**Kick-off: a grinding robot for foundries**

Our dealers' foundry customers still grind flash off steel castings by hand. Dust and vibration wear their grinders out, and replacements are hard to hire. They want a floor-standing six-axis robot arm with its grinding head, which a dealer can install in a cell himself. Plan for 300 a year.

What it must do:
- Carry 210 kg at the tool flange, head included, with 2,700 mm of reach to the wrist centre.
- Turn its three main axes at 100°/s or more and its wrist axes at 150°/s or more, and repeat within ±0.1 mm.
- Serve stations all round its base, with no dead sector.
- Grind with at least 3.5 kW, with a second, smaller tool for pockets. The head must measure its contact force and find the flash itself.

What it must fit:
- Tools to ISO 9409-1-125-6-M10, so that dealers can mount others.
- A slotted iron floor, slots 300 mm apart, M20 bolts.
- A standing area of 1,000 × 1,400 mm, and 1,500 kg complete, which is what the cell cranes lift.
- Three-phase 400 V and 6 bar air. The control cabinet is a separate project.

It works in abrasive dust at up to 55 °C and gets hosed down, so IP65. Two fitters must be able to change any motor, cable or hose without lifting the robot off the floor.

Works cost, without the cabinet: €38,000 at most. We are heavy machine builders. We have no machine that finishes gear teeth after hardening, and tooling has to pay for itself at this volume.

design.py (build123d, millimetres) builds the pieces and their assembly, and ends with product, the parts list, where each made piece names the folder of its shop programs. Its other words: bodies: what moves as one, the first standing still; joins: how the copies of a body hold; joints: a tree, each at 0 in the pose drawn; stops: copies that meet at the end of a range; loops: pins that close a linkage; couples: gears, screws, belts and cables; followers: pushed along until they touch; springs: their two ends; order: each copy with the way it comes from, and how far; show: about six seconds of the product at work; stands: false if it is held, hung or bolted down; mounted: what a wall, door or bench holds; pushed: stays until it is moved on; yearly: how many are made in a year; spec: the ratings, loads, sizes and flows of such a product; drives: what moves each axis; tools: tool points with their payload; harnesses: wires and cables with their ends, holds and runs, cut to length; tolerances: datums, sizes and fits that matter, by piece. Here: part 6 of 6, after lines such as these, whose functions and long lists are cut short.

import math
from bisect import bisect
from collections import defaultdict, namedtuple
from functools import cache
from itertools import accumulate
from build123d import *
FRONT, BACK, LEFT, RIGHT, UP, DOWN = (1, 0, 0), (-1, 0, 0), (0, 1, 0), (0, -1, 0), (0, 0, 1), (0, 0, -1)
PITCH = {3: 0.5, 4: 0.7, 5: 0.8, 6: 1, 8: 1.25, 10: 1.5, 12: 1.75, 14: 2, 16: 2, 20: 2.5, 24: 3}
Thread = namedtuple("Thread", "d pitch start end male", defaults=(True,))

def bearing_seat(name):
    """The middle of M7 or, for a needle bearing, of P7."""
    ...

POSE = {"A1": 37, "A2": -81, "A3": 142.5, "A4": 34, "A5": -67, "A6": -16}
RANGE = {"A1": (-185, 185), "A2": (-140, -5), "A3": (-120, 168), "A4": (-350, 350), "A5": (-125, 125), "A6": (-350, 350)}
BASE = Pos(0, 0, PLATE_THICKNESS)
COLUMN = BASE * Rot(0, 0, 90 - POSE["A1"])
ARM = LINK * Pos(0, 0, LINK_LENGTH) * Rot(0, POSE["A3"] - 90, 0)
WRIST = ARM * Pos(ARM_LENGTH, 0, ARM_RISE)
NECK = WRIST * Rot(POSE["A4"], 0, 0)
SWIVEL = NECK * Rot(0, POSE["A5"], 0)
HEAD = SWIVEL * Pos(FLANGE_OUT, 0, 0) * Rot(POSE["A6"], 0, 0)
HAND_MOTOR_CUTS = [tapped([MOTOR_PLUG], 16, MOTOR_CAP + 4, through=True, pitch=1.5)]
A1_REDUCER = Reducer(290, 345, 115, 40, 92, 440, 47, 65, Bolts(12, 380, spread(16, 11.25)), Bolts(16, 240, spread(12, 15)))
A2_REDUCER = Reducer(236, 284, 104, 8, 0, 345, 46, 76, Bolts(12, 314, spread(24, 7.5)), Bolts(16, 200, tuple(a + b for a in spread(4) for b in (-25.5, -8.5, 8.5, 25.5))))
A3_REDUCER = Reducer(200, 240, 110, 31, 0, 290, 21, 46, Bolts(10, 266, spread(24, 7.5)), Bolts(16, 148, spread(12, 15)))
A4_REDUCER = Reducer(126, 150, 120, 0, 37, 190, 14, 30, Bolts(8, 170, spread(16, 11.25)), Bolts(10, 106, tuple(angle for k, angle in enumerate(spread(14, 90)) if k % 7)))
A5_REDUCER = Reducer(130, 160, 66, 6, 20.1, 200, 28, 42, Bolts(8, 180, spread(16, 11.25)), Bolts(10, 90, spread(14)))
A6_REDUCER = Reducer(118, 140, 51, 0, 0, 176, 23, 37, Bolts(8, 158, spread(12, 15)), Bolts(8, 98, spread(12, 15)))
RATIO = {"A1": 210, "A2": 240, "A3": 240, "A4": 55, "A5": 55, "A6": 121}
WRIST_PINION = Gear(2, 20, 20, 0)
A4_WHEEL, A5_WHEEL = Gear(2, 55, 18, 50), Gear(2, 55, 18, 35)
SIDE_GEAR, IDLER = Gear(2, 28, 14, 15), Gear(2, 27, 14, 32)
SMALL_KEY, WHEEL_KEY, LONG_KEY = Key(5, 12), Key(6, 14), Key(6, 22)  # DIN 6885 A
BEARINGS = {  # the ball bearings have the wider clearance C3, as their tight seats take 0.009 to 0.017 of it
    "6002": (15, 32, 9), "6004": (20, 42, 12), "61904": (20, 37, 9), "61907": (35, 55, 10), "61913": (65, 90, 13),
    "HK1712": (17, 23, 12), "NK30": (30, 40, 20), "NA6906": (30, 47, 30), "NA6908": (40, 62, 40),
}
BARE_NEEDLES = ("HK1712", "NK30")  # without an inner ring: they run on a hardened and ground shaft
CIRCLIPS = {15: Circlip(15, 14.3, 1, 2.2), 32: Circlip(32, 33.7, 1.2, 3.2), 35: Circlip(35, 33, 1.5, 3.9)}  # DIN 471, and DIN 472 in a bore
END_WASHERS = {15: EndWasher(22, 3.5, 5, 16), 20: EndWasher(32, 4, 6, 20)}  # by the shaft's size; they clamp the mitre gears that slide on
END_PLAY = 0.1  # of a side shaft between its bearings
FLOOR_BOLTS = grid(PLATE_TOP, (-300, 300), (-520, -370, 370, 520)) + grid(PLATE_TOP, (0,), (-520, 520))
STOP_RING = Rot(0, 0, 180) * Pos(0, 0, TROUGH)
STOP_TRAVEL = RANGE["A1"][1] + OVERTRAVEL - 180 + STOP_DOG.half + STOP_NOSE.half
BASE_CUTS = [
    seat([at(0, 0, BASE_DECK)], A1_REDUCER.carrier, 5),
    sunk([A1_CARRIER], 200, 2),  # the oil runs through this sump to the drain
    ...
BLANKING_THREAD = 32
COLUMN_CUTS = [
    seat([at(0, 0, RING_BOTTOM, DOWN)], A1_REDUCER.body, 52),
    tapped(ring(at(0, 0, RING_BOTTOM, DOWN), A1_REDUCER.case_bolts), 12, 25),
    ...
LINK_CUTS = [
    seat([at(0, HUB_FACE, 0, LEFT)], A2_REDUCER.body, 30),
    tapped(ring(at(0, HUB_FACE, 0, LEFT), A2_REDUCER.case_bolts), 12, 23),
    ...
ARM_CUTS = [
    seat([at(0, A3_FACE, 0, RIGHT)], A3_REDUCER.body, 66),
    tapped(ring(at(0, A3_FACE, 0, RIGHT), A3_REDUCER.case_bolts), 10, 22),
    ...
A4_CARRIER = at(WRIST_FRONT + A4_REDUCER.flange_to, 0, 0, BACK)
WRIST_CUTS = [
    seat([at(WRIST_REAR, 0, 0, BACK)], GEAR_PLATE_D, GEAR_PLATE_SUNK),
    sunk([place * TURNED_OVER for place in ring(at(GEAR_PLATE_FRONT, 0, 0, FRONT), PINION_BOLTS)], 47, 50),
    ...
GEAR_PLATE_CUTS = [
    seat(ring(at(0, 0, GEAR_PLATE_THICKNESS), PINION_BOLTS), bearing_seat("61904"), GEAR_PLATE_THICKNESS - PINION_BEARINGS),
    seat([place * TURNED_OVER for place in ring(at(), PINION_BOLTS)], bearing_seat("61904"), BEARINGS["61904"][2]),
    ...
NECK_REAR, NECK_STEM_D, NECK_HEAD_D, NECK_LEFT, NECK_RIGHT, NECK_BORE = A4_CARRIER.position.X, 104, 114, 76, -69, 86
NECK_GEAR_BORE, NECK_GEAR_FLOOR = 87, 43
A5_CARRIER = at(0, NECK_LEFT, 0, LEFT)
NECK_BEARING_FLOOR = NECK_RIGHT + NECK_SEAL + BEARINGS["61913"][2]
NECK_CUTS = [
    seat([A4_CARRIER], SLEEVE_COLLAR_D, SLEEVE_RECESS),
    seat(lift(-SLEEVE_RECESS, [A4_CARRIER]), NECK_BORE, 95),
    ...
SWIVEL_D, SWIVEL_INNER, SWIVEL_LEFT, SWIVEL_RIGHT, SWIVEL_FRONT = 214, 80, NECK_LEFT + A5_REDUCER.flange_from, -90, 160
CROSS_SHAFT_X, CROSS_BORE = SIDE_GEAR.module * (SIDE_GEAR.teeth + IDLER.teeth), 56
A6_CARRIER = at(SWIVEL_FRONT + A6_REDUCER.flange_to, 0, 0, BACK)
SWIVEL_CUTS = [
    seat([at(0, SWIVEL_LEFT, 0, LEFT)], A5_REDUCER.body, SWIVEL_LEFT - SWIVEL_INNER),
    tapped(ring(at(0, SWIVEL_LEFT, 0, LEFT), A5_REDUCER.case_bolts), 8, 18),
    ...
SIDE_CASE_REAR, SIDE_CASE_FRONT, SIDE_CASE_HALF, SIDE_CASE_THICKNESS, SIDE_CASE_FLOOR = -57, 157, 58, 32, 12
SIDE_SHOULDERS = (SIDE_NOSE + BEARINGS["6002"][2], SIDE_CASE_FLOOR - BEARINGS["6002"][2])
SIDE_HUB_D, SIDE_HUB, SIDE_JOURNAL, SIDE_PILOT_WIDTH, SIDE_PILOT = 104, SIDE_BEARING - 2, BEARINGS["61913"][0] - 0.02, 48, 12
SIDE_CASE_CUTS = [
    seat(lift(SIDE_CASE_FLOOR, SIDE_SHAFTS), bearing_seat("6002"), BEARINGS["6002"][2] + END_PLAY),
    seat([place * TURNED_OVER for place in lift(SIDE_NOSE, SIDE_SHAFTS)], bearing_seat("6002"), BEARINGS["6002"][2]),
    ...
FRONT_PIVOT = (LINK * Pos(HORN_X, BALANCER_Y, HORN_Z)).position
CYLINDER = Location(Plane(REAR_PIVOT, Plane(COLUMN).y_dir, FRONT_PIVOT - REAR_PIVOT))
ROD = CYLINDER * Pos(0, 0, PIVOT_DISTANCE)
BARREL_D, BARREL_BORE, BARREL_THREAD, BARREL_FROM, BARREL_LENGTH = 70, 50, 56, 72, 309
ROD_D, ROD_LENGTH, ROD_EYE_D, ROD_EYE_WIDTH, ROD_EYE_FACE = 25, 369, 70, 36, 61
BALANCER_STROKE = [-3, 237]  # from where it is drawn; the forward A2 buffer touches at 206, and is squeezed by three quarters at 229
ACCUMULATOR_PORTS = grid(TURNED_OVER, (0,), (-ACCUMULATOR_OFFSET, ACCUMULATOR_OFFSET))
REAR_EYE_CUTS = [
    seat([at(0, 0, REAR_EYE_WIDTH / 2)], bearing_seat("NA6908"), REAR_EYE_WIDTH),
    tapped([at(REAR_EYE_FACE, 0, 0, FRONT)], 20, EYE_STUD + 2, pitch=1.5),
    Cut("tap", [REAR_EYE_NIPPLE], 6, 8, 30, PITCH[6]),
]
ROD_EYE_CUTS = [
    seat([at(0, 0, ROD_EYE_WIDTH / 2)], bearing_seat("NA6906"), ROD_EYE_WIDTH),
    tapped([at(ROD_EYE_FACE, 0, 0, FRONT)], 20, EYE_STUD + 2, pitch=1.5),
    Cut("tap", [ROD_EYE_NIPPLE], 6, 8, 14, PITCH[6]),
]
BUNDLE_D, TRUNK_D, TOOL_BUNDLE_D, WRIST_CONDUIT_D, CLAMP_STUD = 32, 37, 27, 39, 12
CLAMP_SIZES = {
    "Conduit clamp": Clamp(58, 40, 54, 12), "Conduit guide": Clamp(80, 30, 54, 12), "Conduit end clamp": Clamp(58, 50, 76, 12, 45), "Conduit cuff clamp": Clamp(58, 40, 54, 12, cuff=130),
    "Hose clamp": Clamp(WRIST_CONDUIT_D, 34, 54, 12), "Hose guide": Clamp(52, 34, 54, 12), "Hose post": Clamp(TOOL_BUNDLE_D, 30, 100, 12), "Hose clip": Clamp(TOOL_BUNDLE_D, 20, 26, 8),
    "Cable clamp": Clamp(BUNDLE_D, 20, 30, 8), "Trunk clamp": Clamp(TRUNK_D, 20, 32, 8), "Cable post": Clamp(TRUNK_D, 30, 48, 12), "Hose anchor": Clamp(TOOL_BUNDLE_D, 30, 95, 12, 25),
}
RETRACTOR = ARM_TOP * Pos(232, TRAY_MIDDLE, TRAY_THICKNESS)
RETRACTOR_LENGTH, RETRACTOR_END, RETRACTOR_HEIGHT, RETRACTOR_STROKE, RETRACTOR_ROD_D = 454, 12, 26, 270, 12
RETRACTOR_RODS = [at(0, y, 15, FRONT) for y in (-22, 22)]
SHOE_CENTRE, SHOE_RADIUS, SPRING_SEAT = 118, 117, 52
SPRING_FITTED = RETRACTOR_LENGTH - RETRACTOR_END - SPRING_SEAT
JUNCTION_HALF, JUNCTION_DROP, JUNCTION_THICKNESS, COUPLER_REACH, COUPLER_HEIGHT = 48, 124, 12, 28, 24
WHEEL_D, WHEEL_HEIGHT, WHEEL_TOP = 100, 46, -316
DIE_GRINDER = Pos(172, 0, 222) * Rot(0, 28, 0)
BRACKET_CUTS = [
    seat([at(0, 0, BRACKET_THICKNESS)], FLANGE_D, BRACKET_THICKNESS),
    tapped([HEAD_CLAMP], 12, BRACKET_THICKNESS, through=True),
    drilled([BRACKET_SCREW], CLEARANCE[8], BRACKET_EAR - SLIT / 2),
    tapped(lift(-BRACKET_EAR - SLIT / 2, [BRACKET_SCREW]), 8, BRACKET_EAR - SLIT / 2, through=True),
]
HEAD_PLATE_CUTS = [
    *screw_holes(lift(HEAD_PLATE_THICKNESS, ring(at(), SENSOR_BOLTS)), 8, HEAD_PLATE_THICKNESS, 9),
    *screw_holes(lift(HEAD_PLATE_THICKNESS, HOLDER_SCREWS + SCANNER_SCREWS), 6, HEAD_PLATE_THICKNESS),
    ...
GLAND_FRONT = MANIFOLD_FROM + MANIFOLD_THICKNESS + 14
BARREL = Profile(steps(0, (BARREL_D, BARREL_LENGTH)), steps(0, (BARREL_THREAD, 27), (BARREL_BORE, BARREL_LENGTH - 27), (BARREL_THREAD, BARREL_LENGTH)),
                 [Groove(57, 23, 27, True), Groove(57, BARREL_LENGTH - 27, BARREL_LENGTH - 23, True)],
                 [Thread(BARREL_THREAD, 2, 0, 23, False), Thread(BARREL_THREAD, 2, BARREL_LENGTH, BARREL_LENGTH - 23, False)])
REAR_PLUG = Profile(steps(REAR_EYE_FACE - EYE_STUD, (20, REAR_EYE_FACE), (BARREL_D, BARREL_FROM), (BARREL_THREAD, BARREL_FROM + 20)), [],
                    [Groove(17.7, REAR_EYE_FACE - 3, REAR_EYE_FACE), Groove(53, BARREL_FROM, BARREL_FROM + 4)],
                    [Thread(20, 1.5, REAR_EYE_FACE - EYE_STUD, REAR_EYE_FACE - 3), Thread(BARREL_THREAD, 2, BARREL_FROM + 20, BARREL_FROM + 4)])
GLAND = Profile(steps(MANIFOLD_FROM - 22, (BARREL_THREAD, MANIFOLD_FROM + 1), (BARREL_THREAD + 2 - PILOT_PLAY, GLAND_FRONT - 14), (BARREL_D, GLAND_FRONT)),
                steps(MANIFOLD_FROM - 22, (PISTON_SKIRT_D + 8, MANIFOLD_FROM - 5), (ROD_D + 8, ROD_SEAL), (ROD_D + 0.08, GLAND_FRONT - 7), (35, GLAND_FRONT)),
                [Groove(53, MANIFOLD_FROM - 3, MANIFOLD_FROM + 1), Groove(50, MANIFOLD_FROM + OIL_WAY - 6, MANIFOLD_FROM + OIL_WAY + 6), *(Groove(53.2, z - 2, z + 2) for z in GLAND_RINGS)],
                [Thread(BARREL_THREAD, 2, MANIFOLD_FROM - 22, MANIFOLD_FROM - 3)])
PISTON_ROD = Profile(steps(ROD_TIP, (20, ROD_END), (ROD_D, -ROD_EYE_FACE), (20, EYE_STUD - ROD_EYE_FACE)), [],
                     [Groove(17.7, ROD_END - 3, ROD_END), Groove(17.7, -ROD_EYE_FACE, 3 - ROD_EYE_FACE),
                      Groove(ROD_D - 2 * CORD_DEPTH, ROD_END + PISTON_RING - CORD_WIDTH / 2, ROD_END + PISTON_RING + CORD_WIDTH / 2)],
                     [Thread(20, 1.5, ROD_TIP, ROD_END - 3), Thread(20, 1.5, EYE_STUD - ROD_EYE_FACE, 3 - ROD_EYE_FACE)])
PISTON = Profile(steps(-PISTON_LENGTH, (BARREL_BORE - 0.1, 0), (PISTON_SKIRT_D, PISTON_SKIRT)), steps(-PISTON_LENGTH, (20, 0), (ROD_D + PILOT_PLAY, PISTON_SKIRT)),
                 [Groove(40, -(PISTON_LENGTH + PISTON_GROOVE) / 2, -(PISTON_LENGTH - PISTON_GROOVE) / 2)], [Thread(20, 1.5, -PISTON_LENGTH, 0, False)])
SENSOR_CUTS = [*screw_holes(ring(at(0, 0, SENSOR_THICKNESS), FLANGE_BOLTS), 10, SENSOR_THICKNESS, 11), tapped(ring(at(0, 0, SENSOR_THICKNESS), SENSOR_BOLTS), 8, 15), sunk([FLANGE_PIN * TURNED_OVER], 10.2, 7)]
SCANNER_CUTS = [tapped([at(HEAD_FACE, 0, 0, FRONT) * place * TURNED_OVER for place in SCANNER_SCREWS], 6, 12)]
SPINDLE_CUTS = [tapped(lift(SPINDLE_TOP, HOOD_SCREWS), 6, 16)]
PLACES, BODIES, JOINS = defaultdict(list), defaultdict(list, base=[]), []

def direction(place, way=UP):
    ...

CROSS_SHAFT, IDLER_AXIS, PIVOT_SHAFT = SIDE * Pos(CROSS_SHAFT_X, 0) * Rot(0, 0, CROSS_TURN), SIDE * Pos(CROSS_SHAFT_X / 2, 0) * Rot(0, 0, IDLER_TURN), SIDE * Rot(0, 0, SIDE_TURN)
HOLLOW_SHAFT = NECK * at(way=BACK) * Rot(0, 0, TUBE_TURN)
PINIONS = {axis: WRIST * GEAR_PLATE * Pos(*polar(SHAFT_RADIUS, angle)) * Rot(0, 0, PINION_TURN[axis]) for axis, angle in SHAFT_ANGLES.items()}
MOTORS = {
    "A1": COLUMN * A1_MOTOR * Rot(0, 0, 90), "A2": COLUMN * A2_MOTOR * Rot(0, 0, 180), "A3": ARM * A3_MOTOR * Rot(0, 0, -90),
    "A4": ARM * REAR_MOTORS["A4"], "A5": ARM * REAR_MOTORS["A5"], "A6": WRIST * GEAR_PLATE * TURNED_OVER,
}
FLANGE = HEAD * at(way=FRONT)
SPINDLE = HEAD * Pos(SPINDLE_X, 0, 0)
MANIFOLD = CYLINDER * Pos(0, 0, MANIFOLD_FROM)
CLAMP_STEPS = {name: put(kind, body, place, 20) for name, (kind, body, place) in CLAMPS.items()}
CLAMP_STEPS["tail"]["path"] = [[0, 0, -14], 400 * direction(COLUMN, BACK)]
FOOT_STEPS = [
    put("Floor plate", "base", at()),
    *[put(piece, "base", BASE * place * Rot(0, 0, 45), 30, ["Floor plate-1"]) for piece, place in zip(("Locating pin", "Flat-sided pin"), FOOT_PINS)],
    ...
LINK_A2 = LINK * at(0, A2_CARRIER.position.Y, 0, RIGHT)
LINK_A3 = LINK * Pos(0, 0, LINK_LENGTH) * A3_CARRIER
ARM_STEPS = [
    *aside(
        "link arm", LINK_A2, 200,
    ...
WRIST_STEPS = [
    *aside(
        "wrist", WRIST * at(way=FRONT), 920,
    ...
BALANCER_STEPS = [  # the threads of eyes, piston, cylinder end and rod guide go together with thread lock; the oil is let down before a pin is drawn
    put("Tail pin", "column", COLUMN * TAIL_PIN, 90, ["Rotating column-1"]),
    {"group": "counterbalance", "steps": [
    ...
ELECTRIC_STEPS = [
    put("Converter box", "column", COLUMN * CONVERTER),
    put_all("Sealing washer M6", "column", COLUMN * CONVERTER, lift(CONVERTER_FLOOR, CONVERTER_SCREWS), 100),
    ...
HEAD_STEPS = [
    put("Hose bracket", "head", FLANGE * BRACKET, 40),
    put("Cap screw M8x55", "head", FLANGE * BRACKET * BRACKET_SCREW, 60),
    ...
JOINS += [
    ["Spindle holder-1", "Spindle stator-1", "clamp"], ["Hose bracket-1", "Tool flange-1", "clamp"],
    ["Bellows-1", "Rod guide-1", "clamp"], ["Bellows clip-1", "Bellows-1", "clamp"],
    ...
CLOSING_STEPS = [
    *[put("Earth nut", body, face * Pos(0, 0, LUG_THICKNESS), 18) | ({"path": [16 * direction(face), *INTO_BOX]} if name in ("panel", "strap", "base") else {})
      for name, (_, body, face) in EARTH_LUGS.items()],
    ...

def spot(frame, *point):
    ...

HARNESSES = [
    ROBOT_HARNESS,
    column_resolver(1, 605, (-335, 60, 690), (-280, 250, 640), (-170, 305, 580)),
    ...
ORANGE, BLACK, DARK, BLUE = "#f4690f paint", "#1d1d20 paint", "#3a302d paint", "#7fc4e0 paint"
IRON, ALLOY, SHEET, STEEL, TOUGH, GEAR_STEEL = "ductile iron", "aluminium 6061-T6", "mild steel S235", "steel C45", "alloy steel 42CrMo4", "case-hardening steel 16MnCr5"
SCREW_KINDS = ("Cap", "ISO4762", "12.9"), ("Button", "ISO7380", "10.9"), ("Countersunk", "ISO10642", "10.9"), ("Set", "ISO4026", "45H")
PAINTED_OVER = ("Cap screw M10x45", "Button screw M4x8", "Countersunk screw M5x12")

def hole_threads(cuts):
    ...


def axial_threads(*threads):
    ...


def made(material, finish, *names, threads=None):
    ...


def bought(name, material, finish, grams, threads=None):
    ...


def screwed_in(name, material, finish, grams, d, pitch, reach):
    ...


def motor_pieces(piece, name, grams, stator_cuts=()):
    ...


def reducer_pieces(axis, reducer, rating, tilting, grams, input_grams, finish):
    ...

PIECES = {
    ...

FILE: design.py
    **made("aluminium 5052-H32", BLACK, "Converter lid", "Hose cover", "Hose tray"),
    **made("foam", "black rubber", "Converter gasket"),
    **made("FR4", "green plastic", "Converter board"),
    **made(SHEET, BLACK, "Connector panel", "Conduit bar", "Hose bar"),
    **made(SHEET, DARK, "Connector lid"),
    **made(SHEET, "zinc steel", "Interface plate", "Pin keeper"),
    **made(STEEL, "zinc steel", "Cable tube", "Tail cap"),
    **made("phosphor bronze", "bronze", "Thrust collar"),
    **made(TOUGH, "steel", "Tail pin", "Horn pin", "Hollow shaft", "Side shaft", "Idler pin"),
    **made(STEEL, "steel", "Connecting shaft"),
    **made("bearing steel 100Cr6", "steel", "Centre shaft"),
    **made(STEEL, "steel", "Bearing sleeve"),
    **made(GEAR_STEEL, "steel", "A4 pinion shaft", "A5 pinion shaft", "A4 wheel", "A5 wheel", "Side gear", "Idler gear"),
    **made(TOUGH, "blackened steel", "Tool flange"),
    **made(ALLOY, "aluminium", "Gear plate", "Cheek plate"),
    **made(ALLOY, "aluminium", "Head plate", threads=hole_threads(HEAD_PLATE_CUTS)),
    **made(ALLOY, BLUE, "Spindle holder"),
    **made(ALLOY, "#22363c paint", "Grinder holder"),
    **made("aluminium 5052-H32", "#e8eef6 paint", "Spindle hood"),
    **made(ALLOY, BLACK, "Hose bracket", threads=hole_threads(BRACKET_CUTS)),
    **made(STEEL, BLACK, "Manifold"),
    **made("structural steel S355", BLACK, "Cylinder barrel", threads=axial_threads(*BARREL.threads)),
    **made(TOUGH, "blackened steel", "Cylinder end", threads=axial_threads(*REAR_PLUG.threads)),
    **made(IRON, "blackened steel", "Rod guide", threads=axial_threads(*GLAND.threads)),
    **made(TOUGH, "chrome", "Piston rod", threads=axial_threads(*PISTON_ROD.threads)),
    **made(IRON, "steel", "Piston", threads=axial_threads(*PISTON.threads)),
    **made(STEEL, BLACK, "Rear eye", threads=hole_threads(REAR_EYE_CUTS)),
    **made(STEEL, BLACK, "Rod eye", threads=hole_threads(ROD_EYE_CUTS)),
    **made(SHEET, "zinc steel", "Stop ring"),
    **made(TOUGH, "blackened steel", "Stop block", "Stop pin"),
    **made("aluminium 5052-H32", "aluminium", "Rating plate"),
    **made(TOUGH, "blackened steel", "Stop dog"),
    **made("aluminium 5052-H32", BLACK, "Junction plate"),
    **made(ALLOY, BLUE, "Grinder saddle"),
    **motor_pieces("Main motor", "AC servomotor 400 V 7 kW, 36 N m, with 24 V brake 60 N m and resolver", 32000),
    **motor_pieces("Wrist motor", "AC servomotor 400 V 2.8 kW, 11 N m, with 24 V brake 18 N m and resolver", 11500),
    **motor_pieces("Hand motor", "AC servomotor 400 V 2 kW, 7 N m, hollow shaft, with 24 V brake 10 N m and resolver", 7000, HAND_MOTOR_CUTS),
    **reducer_pieces("A1", A1_REDUCER, 3100, 20000, 76000, 380, ORANGE),
    **reducer_pieces("A2", A2_REDUCER, 4900, 11000, 52000, 750, ORANGE),
    **reducer_pieces("A3", A3_REDUCER, 3700, 7000, 40000, 1400, ORANGE),
    **reducer_pieces("A4", A4_REDUCER, 1300, 3400, 15000, 1500, "steel"),
    **reducer_pieces("A5", A5_REDUCER, 1300, 2700, 10500, 280, ORANGE),
    **reducer_pieces("A6", A6_REDUCER, 700, 2000, 6500, 110, "blackened steel"),
    **{f"Bearing {name} {part}": bought(f"{'needle' if name[0] in 'HN' else 'ball'} bearing {name}{'-2RS' * (name == '61904')}{' C3' * name.isdigit()}, {bore} x {outside} x {width}", "steel", "steel", round((outside**2 - bore**2) * width * share))
       for name, (bore, outside, width) in BEARINGS.items() for part, share in (("outer", 0.003), ("inner", 0.0012)) if name not in BARE_NEEDLES},
    "Bearing HK1712": bought("drawn-cup needle bearing HK1712, 17 x 23 x 12", "steel", "steel", 12),
    "Bearing NK30": bought("needle bearing NK30/20, 30 x 40 x 20", "steel", "steel", 61),
    **{f"Circlip {d}": bought(f"circlip DIN {472 if groove > d else 471} {d} x {thickness}", "spring steel", "blackened steel", round(0.024 * groove * thickness * height, 1)) | {"flexible": True}
       for d, groove, thickness, height in CIRCLIPS.values()},
    **{f"Shim {bore}": bought(f"shim rings DIN 988 {bore} x {outside}, stacked to set the mesh", "steel", "steel", grams) for bore, outside, grams in ((15, 21, 1.3), (20, 28, 2.4), (35, 45, 4.9))},
    "Shim 30": bought("shim rings DIN 988 30 x 42, stacked to leave 0.1 under the spigot", "steel", "steel", 2.6),
    "Spacer ring": bought("support ring DIN 988 15 x 21 x 2", "steel", "steel", 2.6),
    **{f"End washer {d}": bought(f"shaft-end washer {d} x {thickness}, countersunk for M{size}", "steel", "blackened steel", round(0.0055 * d**2 * thickness)) for d, thickness, size, _ in END_WASHERS.values()},
    "Screw plug": screwed_in("screw plug M16x1.5 with seal", "brass", "nickel", 22, 16, 1.5, 10),
    **{name: {"bought": f"{standard} {name.split()[-1]} class {grade}, with thread lock"} | ({"finish": ORANGE} if name in PAINTED_OVER else {})
       for kind, standard, grade in SCREW_KINDS for name in PLACES if name.startswith(f"{kind} screw")},
    **{f"Key {key.width}x{key.length}": bought(f"parallel key DIN 6885 A {key.width} x {key.width} x {key.length}", "steel", "steel", round(0.007 * key.width**2 * key.length, 1)) for key in (SMALL_KEY, WHEEL_KEY, LONG_KEY)},
    "Floor bolt": bought("hexagon floor anchor, 20 across", "steel", "zinc steel", 210),  # its end in the floor's T-slot is left off
    "Foot bolt": {"bought": "ISO4017 M24x65"},
    "Washer M20": {"bought": "ISO7089 M20"},
    "Washer M24": {"bought": "ISO7089 M24"},
    "Dowel pin": {"bought": "ISO2338 10x16"},  # m6 in H7, drawn size on size
    "Zero pin": {"bought": "ISO2338 6x12"},
    "Locating pin": bought("round locating pin 20 d9 x 22", "steel", "steel", 62),
    "Flat-sided pin": bought("diamond locating pin 20 d9 x 22", "steel", "steel", 43),
    **{name: {"bought": f"ORING {name.split()[-1]}", "material": "rubber FKM"} for name in PLACES if name.startswith("O-ring")},
    "Cover O-ring": bought("O-ring 137 x 2.5, FKM, laid in an oval groove", "rubber FKM", "black rubber", 4),
    "Sealing washer M6": bought("bonded sealing washer 6.7 x 11 x 1", "steel", "zinc steel", 0.4),

    "Shim pack": bought("shim rings DIN 988 8 x 14, stacked to about 2 to set the mitre gears", "steel", "steel", 1.6),
    "Seal race": bought("hardened and ground ring 65 x 72 x 12", "steel", "steel", 70),
    "Shaft seal 20": bought("radial shaft seal 20 x 32 x 7, FKM", "rubber FKM", "black rubber", 6),
    "Shaft seal 72": bought("radial shaft seal 72 x 90 x 10, FKM", "rubber FKM", "black rubber", 40),
    "Shaft seal 90": bought("radial shaft seal 90 x 110 x 12, FKM", "rubber FKM", "black rubber", 60),
    "Shaft seal 30": bought("radial shaft seal 30 x 40 x 7, FKM", "rubber FKM", "black rubber", 8),
    "Shaft seal 130": bought("radial shaft seal 130 x 150 x 10, FKM", "rubber FKM", "black rubber", 77),
    "Neck race": bought("hardened and ground ring 124 x 130 x 14", "steel", "steel", 130),
    "V-ring": bought("V-ring V-90A, FKM", "rubber FKM", "black rubber", 20),
    "Tube liner": bought("edge grommet for a bore of 80, polyurethane", "TPU", "black plastic", 28),
    "Pivot seal 30": bought("sealing ring G 30 x 37 x 4, NBR", "rubber NBR", "black rubber", 3),
    "Pivot seal 50": bought("sealing ring G 50 x 62 x 5, NBR", "rubber NBR", "black rubber", 10),
    "Grease nipple": screwed_in("grease nipple DIN 71412 A M6", "steel", "zinc steel", 3, 6, 1, 5.5),
    "Piston seal": bought("piston seal for bore 50 and groove 40 x 7, polyurethane, 400 bar", "TPU", "blue plastic", 5),
    "Rod seal": bought("rod seal 25 x 33 x 5.7, polyurethane, 400 bar", "TPU", "blue plastic", 2),
    "Rod wiper": bought("rod wiper 25 x 35 x 7, metal cased, FKM", "rubber FKM", "black rubber", 8),
    "Bellows clip": bought("stepless band clip 74 x 7", "stainless steel 304", "steel", 9),
    "Cuff clip": bought("stepless band clip 30 x 5", "stainless steel 304", "steel", 3),
    "Breather": screwed_in("sintered breather plug M5", "brass", "brass", 3, 5, 0.8, 5),
    "Bellows": bought("rod bellows 25 x 66, NBR, 55 to 300 long", "rubber NBR", "black rubber", 60),
    "A5 mitre wheel": bought("mitre bevel gear, module 2.5, 32 teeth, bore 20 F7, two puller threads M6, hardened and lapped", "steel", "steel", 420),
    "A5 mitre pinion": bought("mitre bevel gear, module 2.5, 32 teeth, bore 35, hardened and lapped", "steel", "steel", 380),
    "A6 mitre gear": bought("mitre bevel gear, module 2, 24 teeth, bore 15 F7, hardened and lapped", "steel", "steel", 100),
    "Shaft coupling": bought("keyed sleeve coupling 20 x 32 x 60", "steel", "blackened steel", 220),
    "Motor coupling": bought("keyed sleeve coupling 20 x 32 x 60, one bore G7", "steel", "blackened steel", 220),
    "Buffer": screwed_in("polyurethane stop buffer 50 x 36, stud M10", "TPU", "black rubber", 110, 10, 1.5, 15),
    "Stop buffer": screwed_in("cellular polyurethane stop buffer 50 x 50, stud M10", "TPU", "black rubber", 110, 10, 1.5, 15),
    "Oil plug": screwed_in("magnetic oil plug M16x1.5", "steel", "zinc steel", 40, 16, 1.5, 12),
    "Drain plug": screwed_in("magnetic taper plug DIN 906 M12x1.5", "steel", "zinc steel", 7, 12, 1.5, 10),
    "Accumulator": screwed_in("diaphragm accumulator 0.7 L, 330 bar", "steel", BLACK, 3600, 18, 1.5, 12),
    "Pressure gauge": screwed_in("pressure gauge 40, 400 bar", "steel", "chrome", 110, 12, 1.5, 12),
    "Bleed plug": screwed_in("bleed valve M12x1.5, 400 bar", "steel", "blackened steel", 40, 12, 1.5, 12),
    "Bursting disc": screwed_in("bursting disc plug, 330 bar", "steel", "zinc steel", 45, 12, 1.5, 12),
    "Filling valve": screwed_in("filling coupling M12x1.5, 400 bar", "steel", "zinc steel", 40, 12, 1.5, 12),
    "Board spacer": bought("hexagon spacer M3 x 16, male and female", "brass", "brass", 4, axial_threads(Thread(3, 0.5, 0, -5), Thread(3, 0.5, 16, 8, False))),
    "Cable gland M12": screwed_in("cable gland M12x1.5", "brass", "nickel", 12, 12, 1.5, 7),
    "Blanking plug": screwed_in("blanking plug M32x1.5", "PA6", "#9a9a9c plastic", 10, BLANKING_THREAD, 1.5, 8),
    "Motor socket": bought("heavy-duty bulkhead socket, size 24 B, six modules: 3 x 4 poles 690 V 40 A, 2 x 6 poles 500 V 16 A, 12 poles 250 V 10 A", "aluminium", "#a5a7aa paint", 340),
    "Round socket": screwed_in("M23 panel socket, 630 V 28 A", "brass", "nickel", 70, 20, 1.5, 14),
    "Air fitting": screwed_in("bulkhead push-in air fitting M16x1.5", "brass", "brass", 45, 16, 1.5, 14),
    "Wide air fitting": screwed_in("bulkhead push-on air fitting M22x1.5 for hose 14 x 10, bore 8", "brass", "brass", 80, 22, 1.5, 14),
    "Power coupler": screwed_in("M23 bulkhead coupler, 6 poles, 630 V 28 A, IP67", "brass", "nickel", 130, 25, 1.5, COUPLER_REACH),
    "Bus coupler": screwed_in("M12 bulkhead coupler, 4 poles, screened, IP67", "brass", "nickel", 45, 16, 1.5, COUPLER_REACH),
    "Earth stud": bought("earth stud M8", "brass", "brass", 25, axial_threads(Thread(8, 1.25, 0, -18), Thread(8, 1.25, 6, 22))),
    "Earth nut": bought("serrated flange nut DIN 6923 M8", "steel", "zinc steel", 7, axial_threads(Thread(8, 1.25, 0, 8, False))),
    **{f"Retractor {part}": bought("conduit retractor, stroke 270, two springs 1.6 x 20 x 520, 0.18 N/mm", *rest)
       for part, *rest in (("frame", "steel", "steel", 1200), ("shoe", "PA6", "black plastic", 900), ("spring", "spring steel", "steel", 55))},
    **{name: screwed_in(f"two-part {name.lower()} {bore}, stud M{stud}", "PA6", "black plastic", round(0.05 * width * (bore + height)), stud, PITCH[stud], CLAMP_STUD) for name, (bore, width, height, stud, *_) in CLAMP_SIZES.items()},
    "Cable bushing": bought("split cable bushing 64, NBR", "rubber NBR", "black rubber", 65),
    "Force sensor": bought("six-axis force and torque sensor, 200 across, ISO 9409-1-125", "steel", "blackened steel", 5200, hole_threads(SENSOR_CUTS)),
    "Scanner": bought("laser line scanner, 24 V 10 W", "aluminium", "#3f6f80 paint", 1200, hole_threads(SCANNER_CUTS)),
    "Valve block": bought("valve block with bus node, two solenoid valves of 2,000 L/min, 24 V 4 W", "aluminium", "aluminium", 800),
    "Spindle stator": bought("grinding spindle motor 400 V 4 kW, 9,000 rpm", "steel", "#6e6a6c paint", 8200, hole_threads(SPINDLE_CUTS)),
    "Spindle rotor": bought("grinding spindle motor 400 V 4 kW, 9,000 rpm", "steel", "steel", 3400, axial_threads(Thread(14, 2, WHEEL_TOP, WHEEL_TOP - 20))),
    "Grinding wheel": bought("resin-bonded grinding wheel 100 x 46, M14", "corundum", "#4a2622 paint", 750, axial_threads(Thread(14, 2, 0, -23, False))),
    "Die grinder body": bought("air motor die grinder, 6 bar 0.6 kW, 12,000 rpm", "steel", BLACK, 850),
    "Die grinder rotor": bought("air motor die grinder, 6 bar 0.6 kW, 12,000 rpm", "steel", "steel", 400, axial_threads(Thread(8, 1.25, 116, 130))),
    "Ball stone": bought("grinding ball 56, M8", "corundum", "#8d8784 paint", 200, axial_threads(Thread(8, 1.25, 0, 16, False))),
}


def hinge(name, on, moves, place, way=UP):
    joint = {"name": name, "type": "hinge", "on": on, "moves": moves, "at": place.position, "axis": direction(place, way)}
    return joint | ({"range": [limit - POSE[name] for limit in RANGE[name]]} if name in RANGE else {})


def shaft_hinge(body, on, place, way=UP):
    return hinge(body, on, body, place, way)


def couple(follows, drive, ratio, follower, driver, **more):
    return {"follows": follows, "drive": drive, "ratio": ratio, "between": [follower, driver], **more}


def drive(joint, motor, number, rated, peak, speed, **more):
    return {"joint": joint, "by": [f"{motor} stator-{number}", f"{motor} rotor-{number}"], "rated": rated, "peak": peak, "speed": speed, "brake": True, **more}


def close_faces(band, *points):
    return [{"at": point, "place": band} for point in points]


def tolerances(cuts, close):
    seats = [{"at": spot(place, 0, 0, -min(cut.depth / 2, 10)), "d": cut.d, "size": "JS7" if cut.d in map(bearing_seat, BEARINGS) else "H7", "ra": 1.6} | ({"position": 0.05} if close and cut.kind == "seat" else {})
             for cut in cuts if cut.kind in ("seat", "ream") for place in cut.places]
    return {"general": "ISO 2768-mK", "features": seats + close}


BORED_PIECES = {
    "Base frame": BASE_CUTS, "Rotating column": COLUMN_CUTS, "Link arm": LINK_CUTS, "Arm": ARM_CUTS, "Wrist body": WRIST_CUTS,
    "Gear plate": GEAR_PLATE_CUTS, "Wrist neck": NECK_CUTS, "Swivel housing": SWIVEL_CUTS, "Spur gear housing": SIDE_CASE_CUTS, "Side shaft": [],
}
CLOSE_SIZES = {  # the lengths across the wrist add up to 0.3 at most, which the shims of the mitre gears take up
    "Wrist neck": close_faces(0.05, (26, NECK_LEFT, 0), (0, NECK_BEARING_FLOOR, NECK_GEAR_BORE / 2 + 0.7)),
    "Swivel housing": close_faces(0.05, (7 - SWIVEL_D / 2, SWIVEL_LEFT, 0), (SWIVEL_FRONT - 12, SWIVEL_RIGHT, 20)),
    "Spur gear housing": [
        *close_faces(0.03, (SIDE_CASE_FRONT - 10, 20, 0), *[(x + 15, 0, z) for x in (0, CROSS_SHAFT_X) for z in (SIDE_SHOULDERS[0], SIDE_SHOULDERS[1] - END_PLAY)]),
        {"at": (SIDE_JOURNAL / 2, 0, SWIVEL_RIGHT - NECK_BEARING_FLOOR + 6), "size": "js7", "position": 0.05, "ra": 0.8},
    ],
    "Side shaft": close_faces(0.02, *[(8.3, 0, z) for z in SIDE_SHOULDERS]),
}
OIL_FLOWS = [{"of": "oil", "bar": 250, "in": spot(MANIFOLD, 0, (ROD_D + BARREL_BORE) / 4, -30), "out": spot(MANIFOLD * port, 0, 0, -17), "bore": 2.5} for port in ACCUMULATOR_PORTS]
ANCHORS = [f"Floor bolt-{k + 1}" for k in range(len(FLOOR_BOLTS))]
FIRST_STAGE = A4_WHEEL.teeth / WRIST_PINION.teeth

product = {
    "name": "Six-axis foundry robot arm with grinding head",
    "yearly": 300,
    "pieces": PIECES,
    "bodies": BODIES,
    "joins": JOINS,
    "joints": [
        hinge("A1", "base", "column", COLUMN, DOWN),
        hinge("A2", "column", "link arm", LINK_A2, DOWN),
        hinge("A3", "link arm", "arm", LINK_A3),
        hinge("A4", "arm", "neck", NECK * A4_CARRIER, DOWN),
        hinge("A5", "neck", "swivel", SWIVEL, LEFT),
        hinge("A6", "swivel", "head", FLANGE),
        shaft_hinge("A1 rotor", "column", MOTORS["A1"]),
        shaft_hinge("A2 rotor", "column", MOTORS["A2"]),
        shaft_hinge("A3 rotor", "arm", MOTORS["A3"]),
        shaft_hinge("A4 input", "arm", WRIST * A4_CARRIER, DOWN),
        shaft_hinge("A4 shaft", "arm", PINIONS["A4"]),
        shaft_hinge("A5 input", "neck", NECK * A5_CARRIER),
        shaft_hinge("A5 tube", "neck", HOLLOW_SHAFT, DOWN),
        shaft_hinge("A5 shaft", "arm", PINIONS["A5"]),
        shaft_hinge("A6 input", "swivel", SWIVEL * A6_CARRIER, DOWN),
        shaft_hinge("cross shaft", "swivel", CROSS_SHAFT),
        shaft_hinge("idler", "swivel", IDLER_AXIS),
        shaft_hinge("pivot shaft", "swivel", PIVOT_SHAFT),
        shaft_hinge("A6 shaft", "arm", MOTORS["A6"], DOWN),
        shaft_hinge("spindle", "head", SPINDLE),
        shaft_hinge("die grinder", "head", HEAD * DIE_GRINDER),
        hinge("balancer swing", "column", "cylinder", CYLINDER, FRONT),
        {"name": "balancer stroke", "type": "slide", "on": "cylinder", "moves": "rod", "at": ROD.position, "axis": direction(ROD), "range": BALANCER_STROKE},
        hinge("trailing stop", "base", "trailing stop", BASE * STOP_RING) | {"range": [-STOP_TRAVEL, STOP_TRAVEL]},
        {"name": "retractor", "type": "slide", "on": "arm", "moves": "retractor", "at": (ARM * RETRACTOR).position, "axis": direction(ARM, FRONT), "range": [0, RETRACTOR_STROKE]},
    ],
    "followers": [{"joint": "trailing stop", "between": ["Stop block-1", "Stop dog-1"], "pushed": True}],
    "stops": [{"joint": "trailing stop", "at": side * STOP_TRAVEL, "between": [f"Stop buffer-{k}", "Base frame-1"]} for k, side in enumerate((1, -1), 1)],
    "springs": [
        *[{"copy": f"Retractor spring-{k}", "from": ["retractor", spot(ARM * RETRACTOR * place, 0, 0, SPRING_SEAT)], "to": ["arm", spot(ARM * RETRACTOR * place, 0, 0, SPRING_SEAT + SPRING_FITTED)]}
          for k, place in enumerate(RETRACTOR_RODS, 1)],
        {"copy": "Bellows-1", "from": ["cylinder", spot(CYLINDER, 0, 0, GLAND_FRONT)], "to": ["rod", PLACES["Cuff clip"][0].position]},  # it stretches with the rod
    ],
    "loops": [{"between": ["rod", "link arm"], "at": FRONT_PIVOT, "axis": direction(COLUMN, LEFT)}],
    "couples": [
        *[couple(f"{axis} rotor", axis, RATIO[axis], f"{axis} input pinion-1", f"{axis} reducer case-1", unit=True) for axis in ("A1", "A2", "A3")],
        *[couple(f"{axis} input", axis, RATIO[axis], f"{axis} input shaft-1", f"{axis} reducer {output}-1", unit=True) for axis, output in (("A4", "carrier"), ("A5", "case"), ("A6", "carrier"))],
        couple("A4 shaft", "A4 input", -FIRST_STAGE, "A4 pinion shaft-1", "A4 wheel-1"),
        couple("A5 tube", "A5 input", 1, "A5 mitre pinion-1", "A5 mitre wheel-1"),
        couple("A5 shaft", "A5 tube", -FIRST_STAGE, "A5 pinion shaft-1", "A5 wheel-1"),  # it follows the tube's turn plus A4
        couple("cross shaft", "A6 input", -1, "A6 mitre gear-4", "A6 mitre gear-1"),
        couple("idler", "cross shaft", -SIDE_GEAR.teeth / IDLER.teeth, "Idler gear-1", "Side gear-2"),
        couple("pivot shaft", "idler", -IDLER.teeth / SIDE_GEAR.teeth, "Side gear-1", "Idler gear-1"),
        couple("A6 shaft", "pivot shaft", 1, "A6 mitre gear-2", "A6 mitre gear-3"),  # it follows the pivot shaft's turn plus A4 less A5
    ],
    "drives": [  # A1 to A3 average under 5 rpm, where a reducer bears 1.39 times its rating for the same 6,000 h; it starts and stops with 2.5 times
        drive("A1", "Main motor", 1, 4300, 7750, 120),
        drive("A2", "Main motor", 2, 6800, 12250, 115),
        drive("A3", "Main motor", 3, 4900, 9250, 112),
        drive("A4", "Wrist motor", 1, 1300, 2900, 179),
        drive("A5", "Wrist motor", 2, 1300, 2900, 172) | {"with": "A4"},
        drive("A6", "Hand motor", 1, 700, 1700, 220) | {"with": "A5"},  # and with A4
        {"joint": "spindle", "by": ["Spindle stator-1", "Spindle rotor-1"], "rated": 4.2, "peak": 8, "speed": 54000},
        {"joint": "die grinder", "by": ["Die grinder body-1", "Die grinder rotor-1"], "rated": 0.5, "peak": 0.9, "speed": 72000},
    ],
    "harnesses": HARNESSES,
    "tools": [{"on": "Tool flange-1", "at": FLANGE.position, "payload_kg": 210}],
    "order": FOOT_STEPS + ARM_STEPS + WRIST_STEPS + BALANCER_STEPS + ELECTRIC_STEPS + HEAD_STEPS + list(CLAMP_STEPS.values())[2:] + CLOSING_STEPS,
    "show": [
        {"move": {"A1": 8, "A2": 4, "A3": -6, "A5": 4, "spindle": 1440}, "seconds": 1.2},
        {"move": {"A1": -8, "A2": 0, "A3": 0, "A5": 0, "spindle": 2880}, "seconds": 1.2},
        {"move": {"A1": -40, "A2": -30, "A3": -25, "A4": -34, "A5": 40, "A6": 16, "spindle": 4320}, "seconds": 1.5},
        {"move": {"A1": 20, "A2": 40, "A3": -62, "A4": -34, "A5": 28, "A6": 50, "spindle": 5760}, "seconds": 1.8},
        {"move": {"A1": 0, "A2": 0, "A3": 0, "A4": 0, "A5": 0, "A6": 0, "spindle": 7200}, "seconds": 1.5},
    ],
    "stands": False,
    "mounted": ["Floor plate-1", *ANCHORS],
    "tolerances": {name: tolerances(cuts, CLOSE_SIZES.get(name, [])) for name, cuts in BORED_PIECES.items()},
    # IP65 holds for gear rooms, arm, motors, plugs and converter box; base and link arm are open cable ways, and the solder cups in the base are potted
    "spec": {"grams": 1_348_000, "flows": OIL_FLOWS, "volts": 400, "ip": 65, "ambient": 55, "mates": [["Tool flange-1", "PCD 125"]]},  # robot 1,080 kg; plate 233 kg and head 35 kg are estimates
}
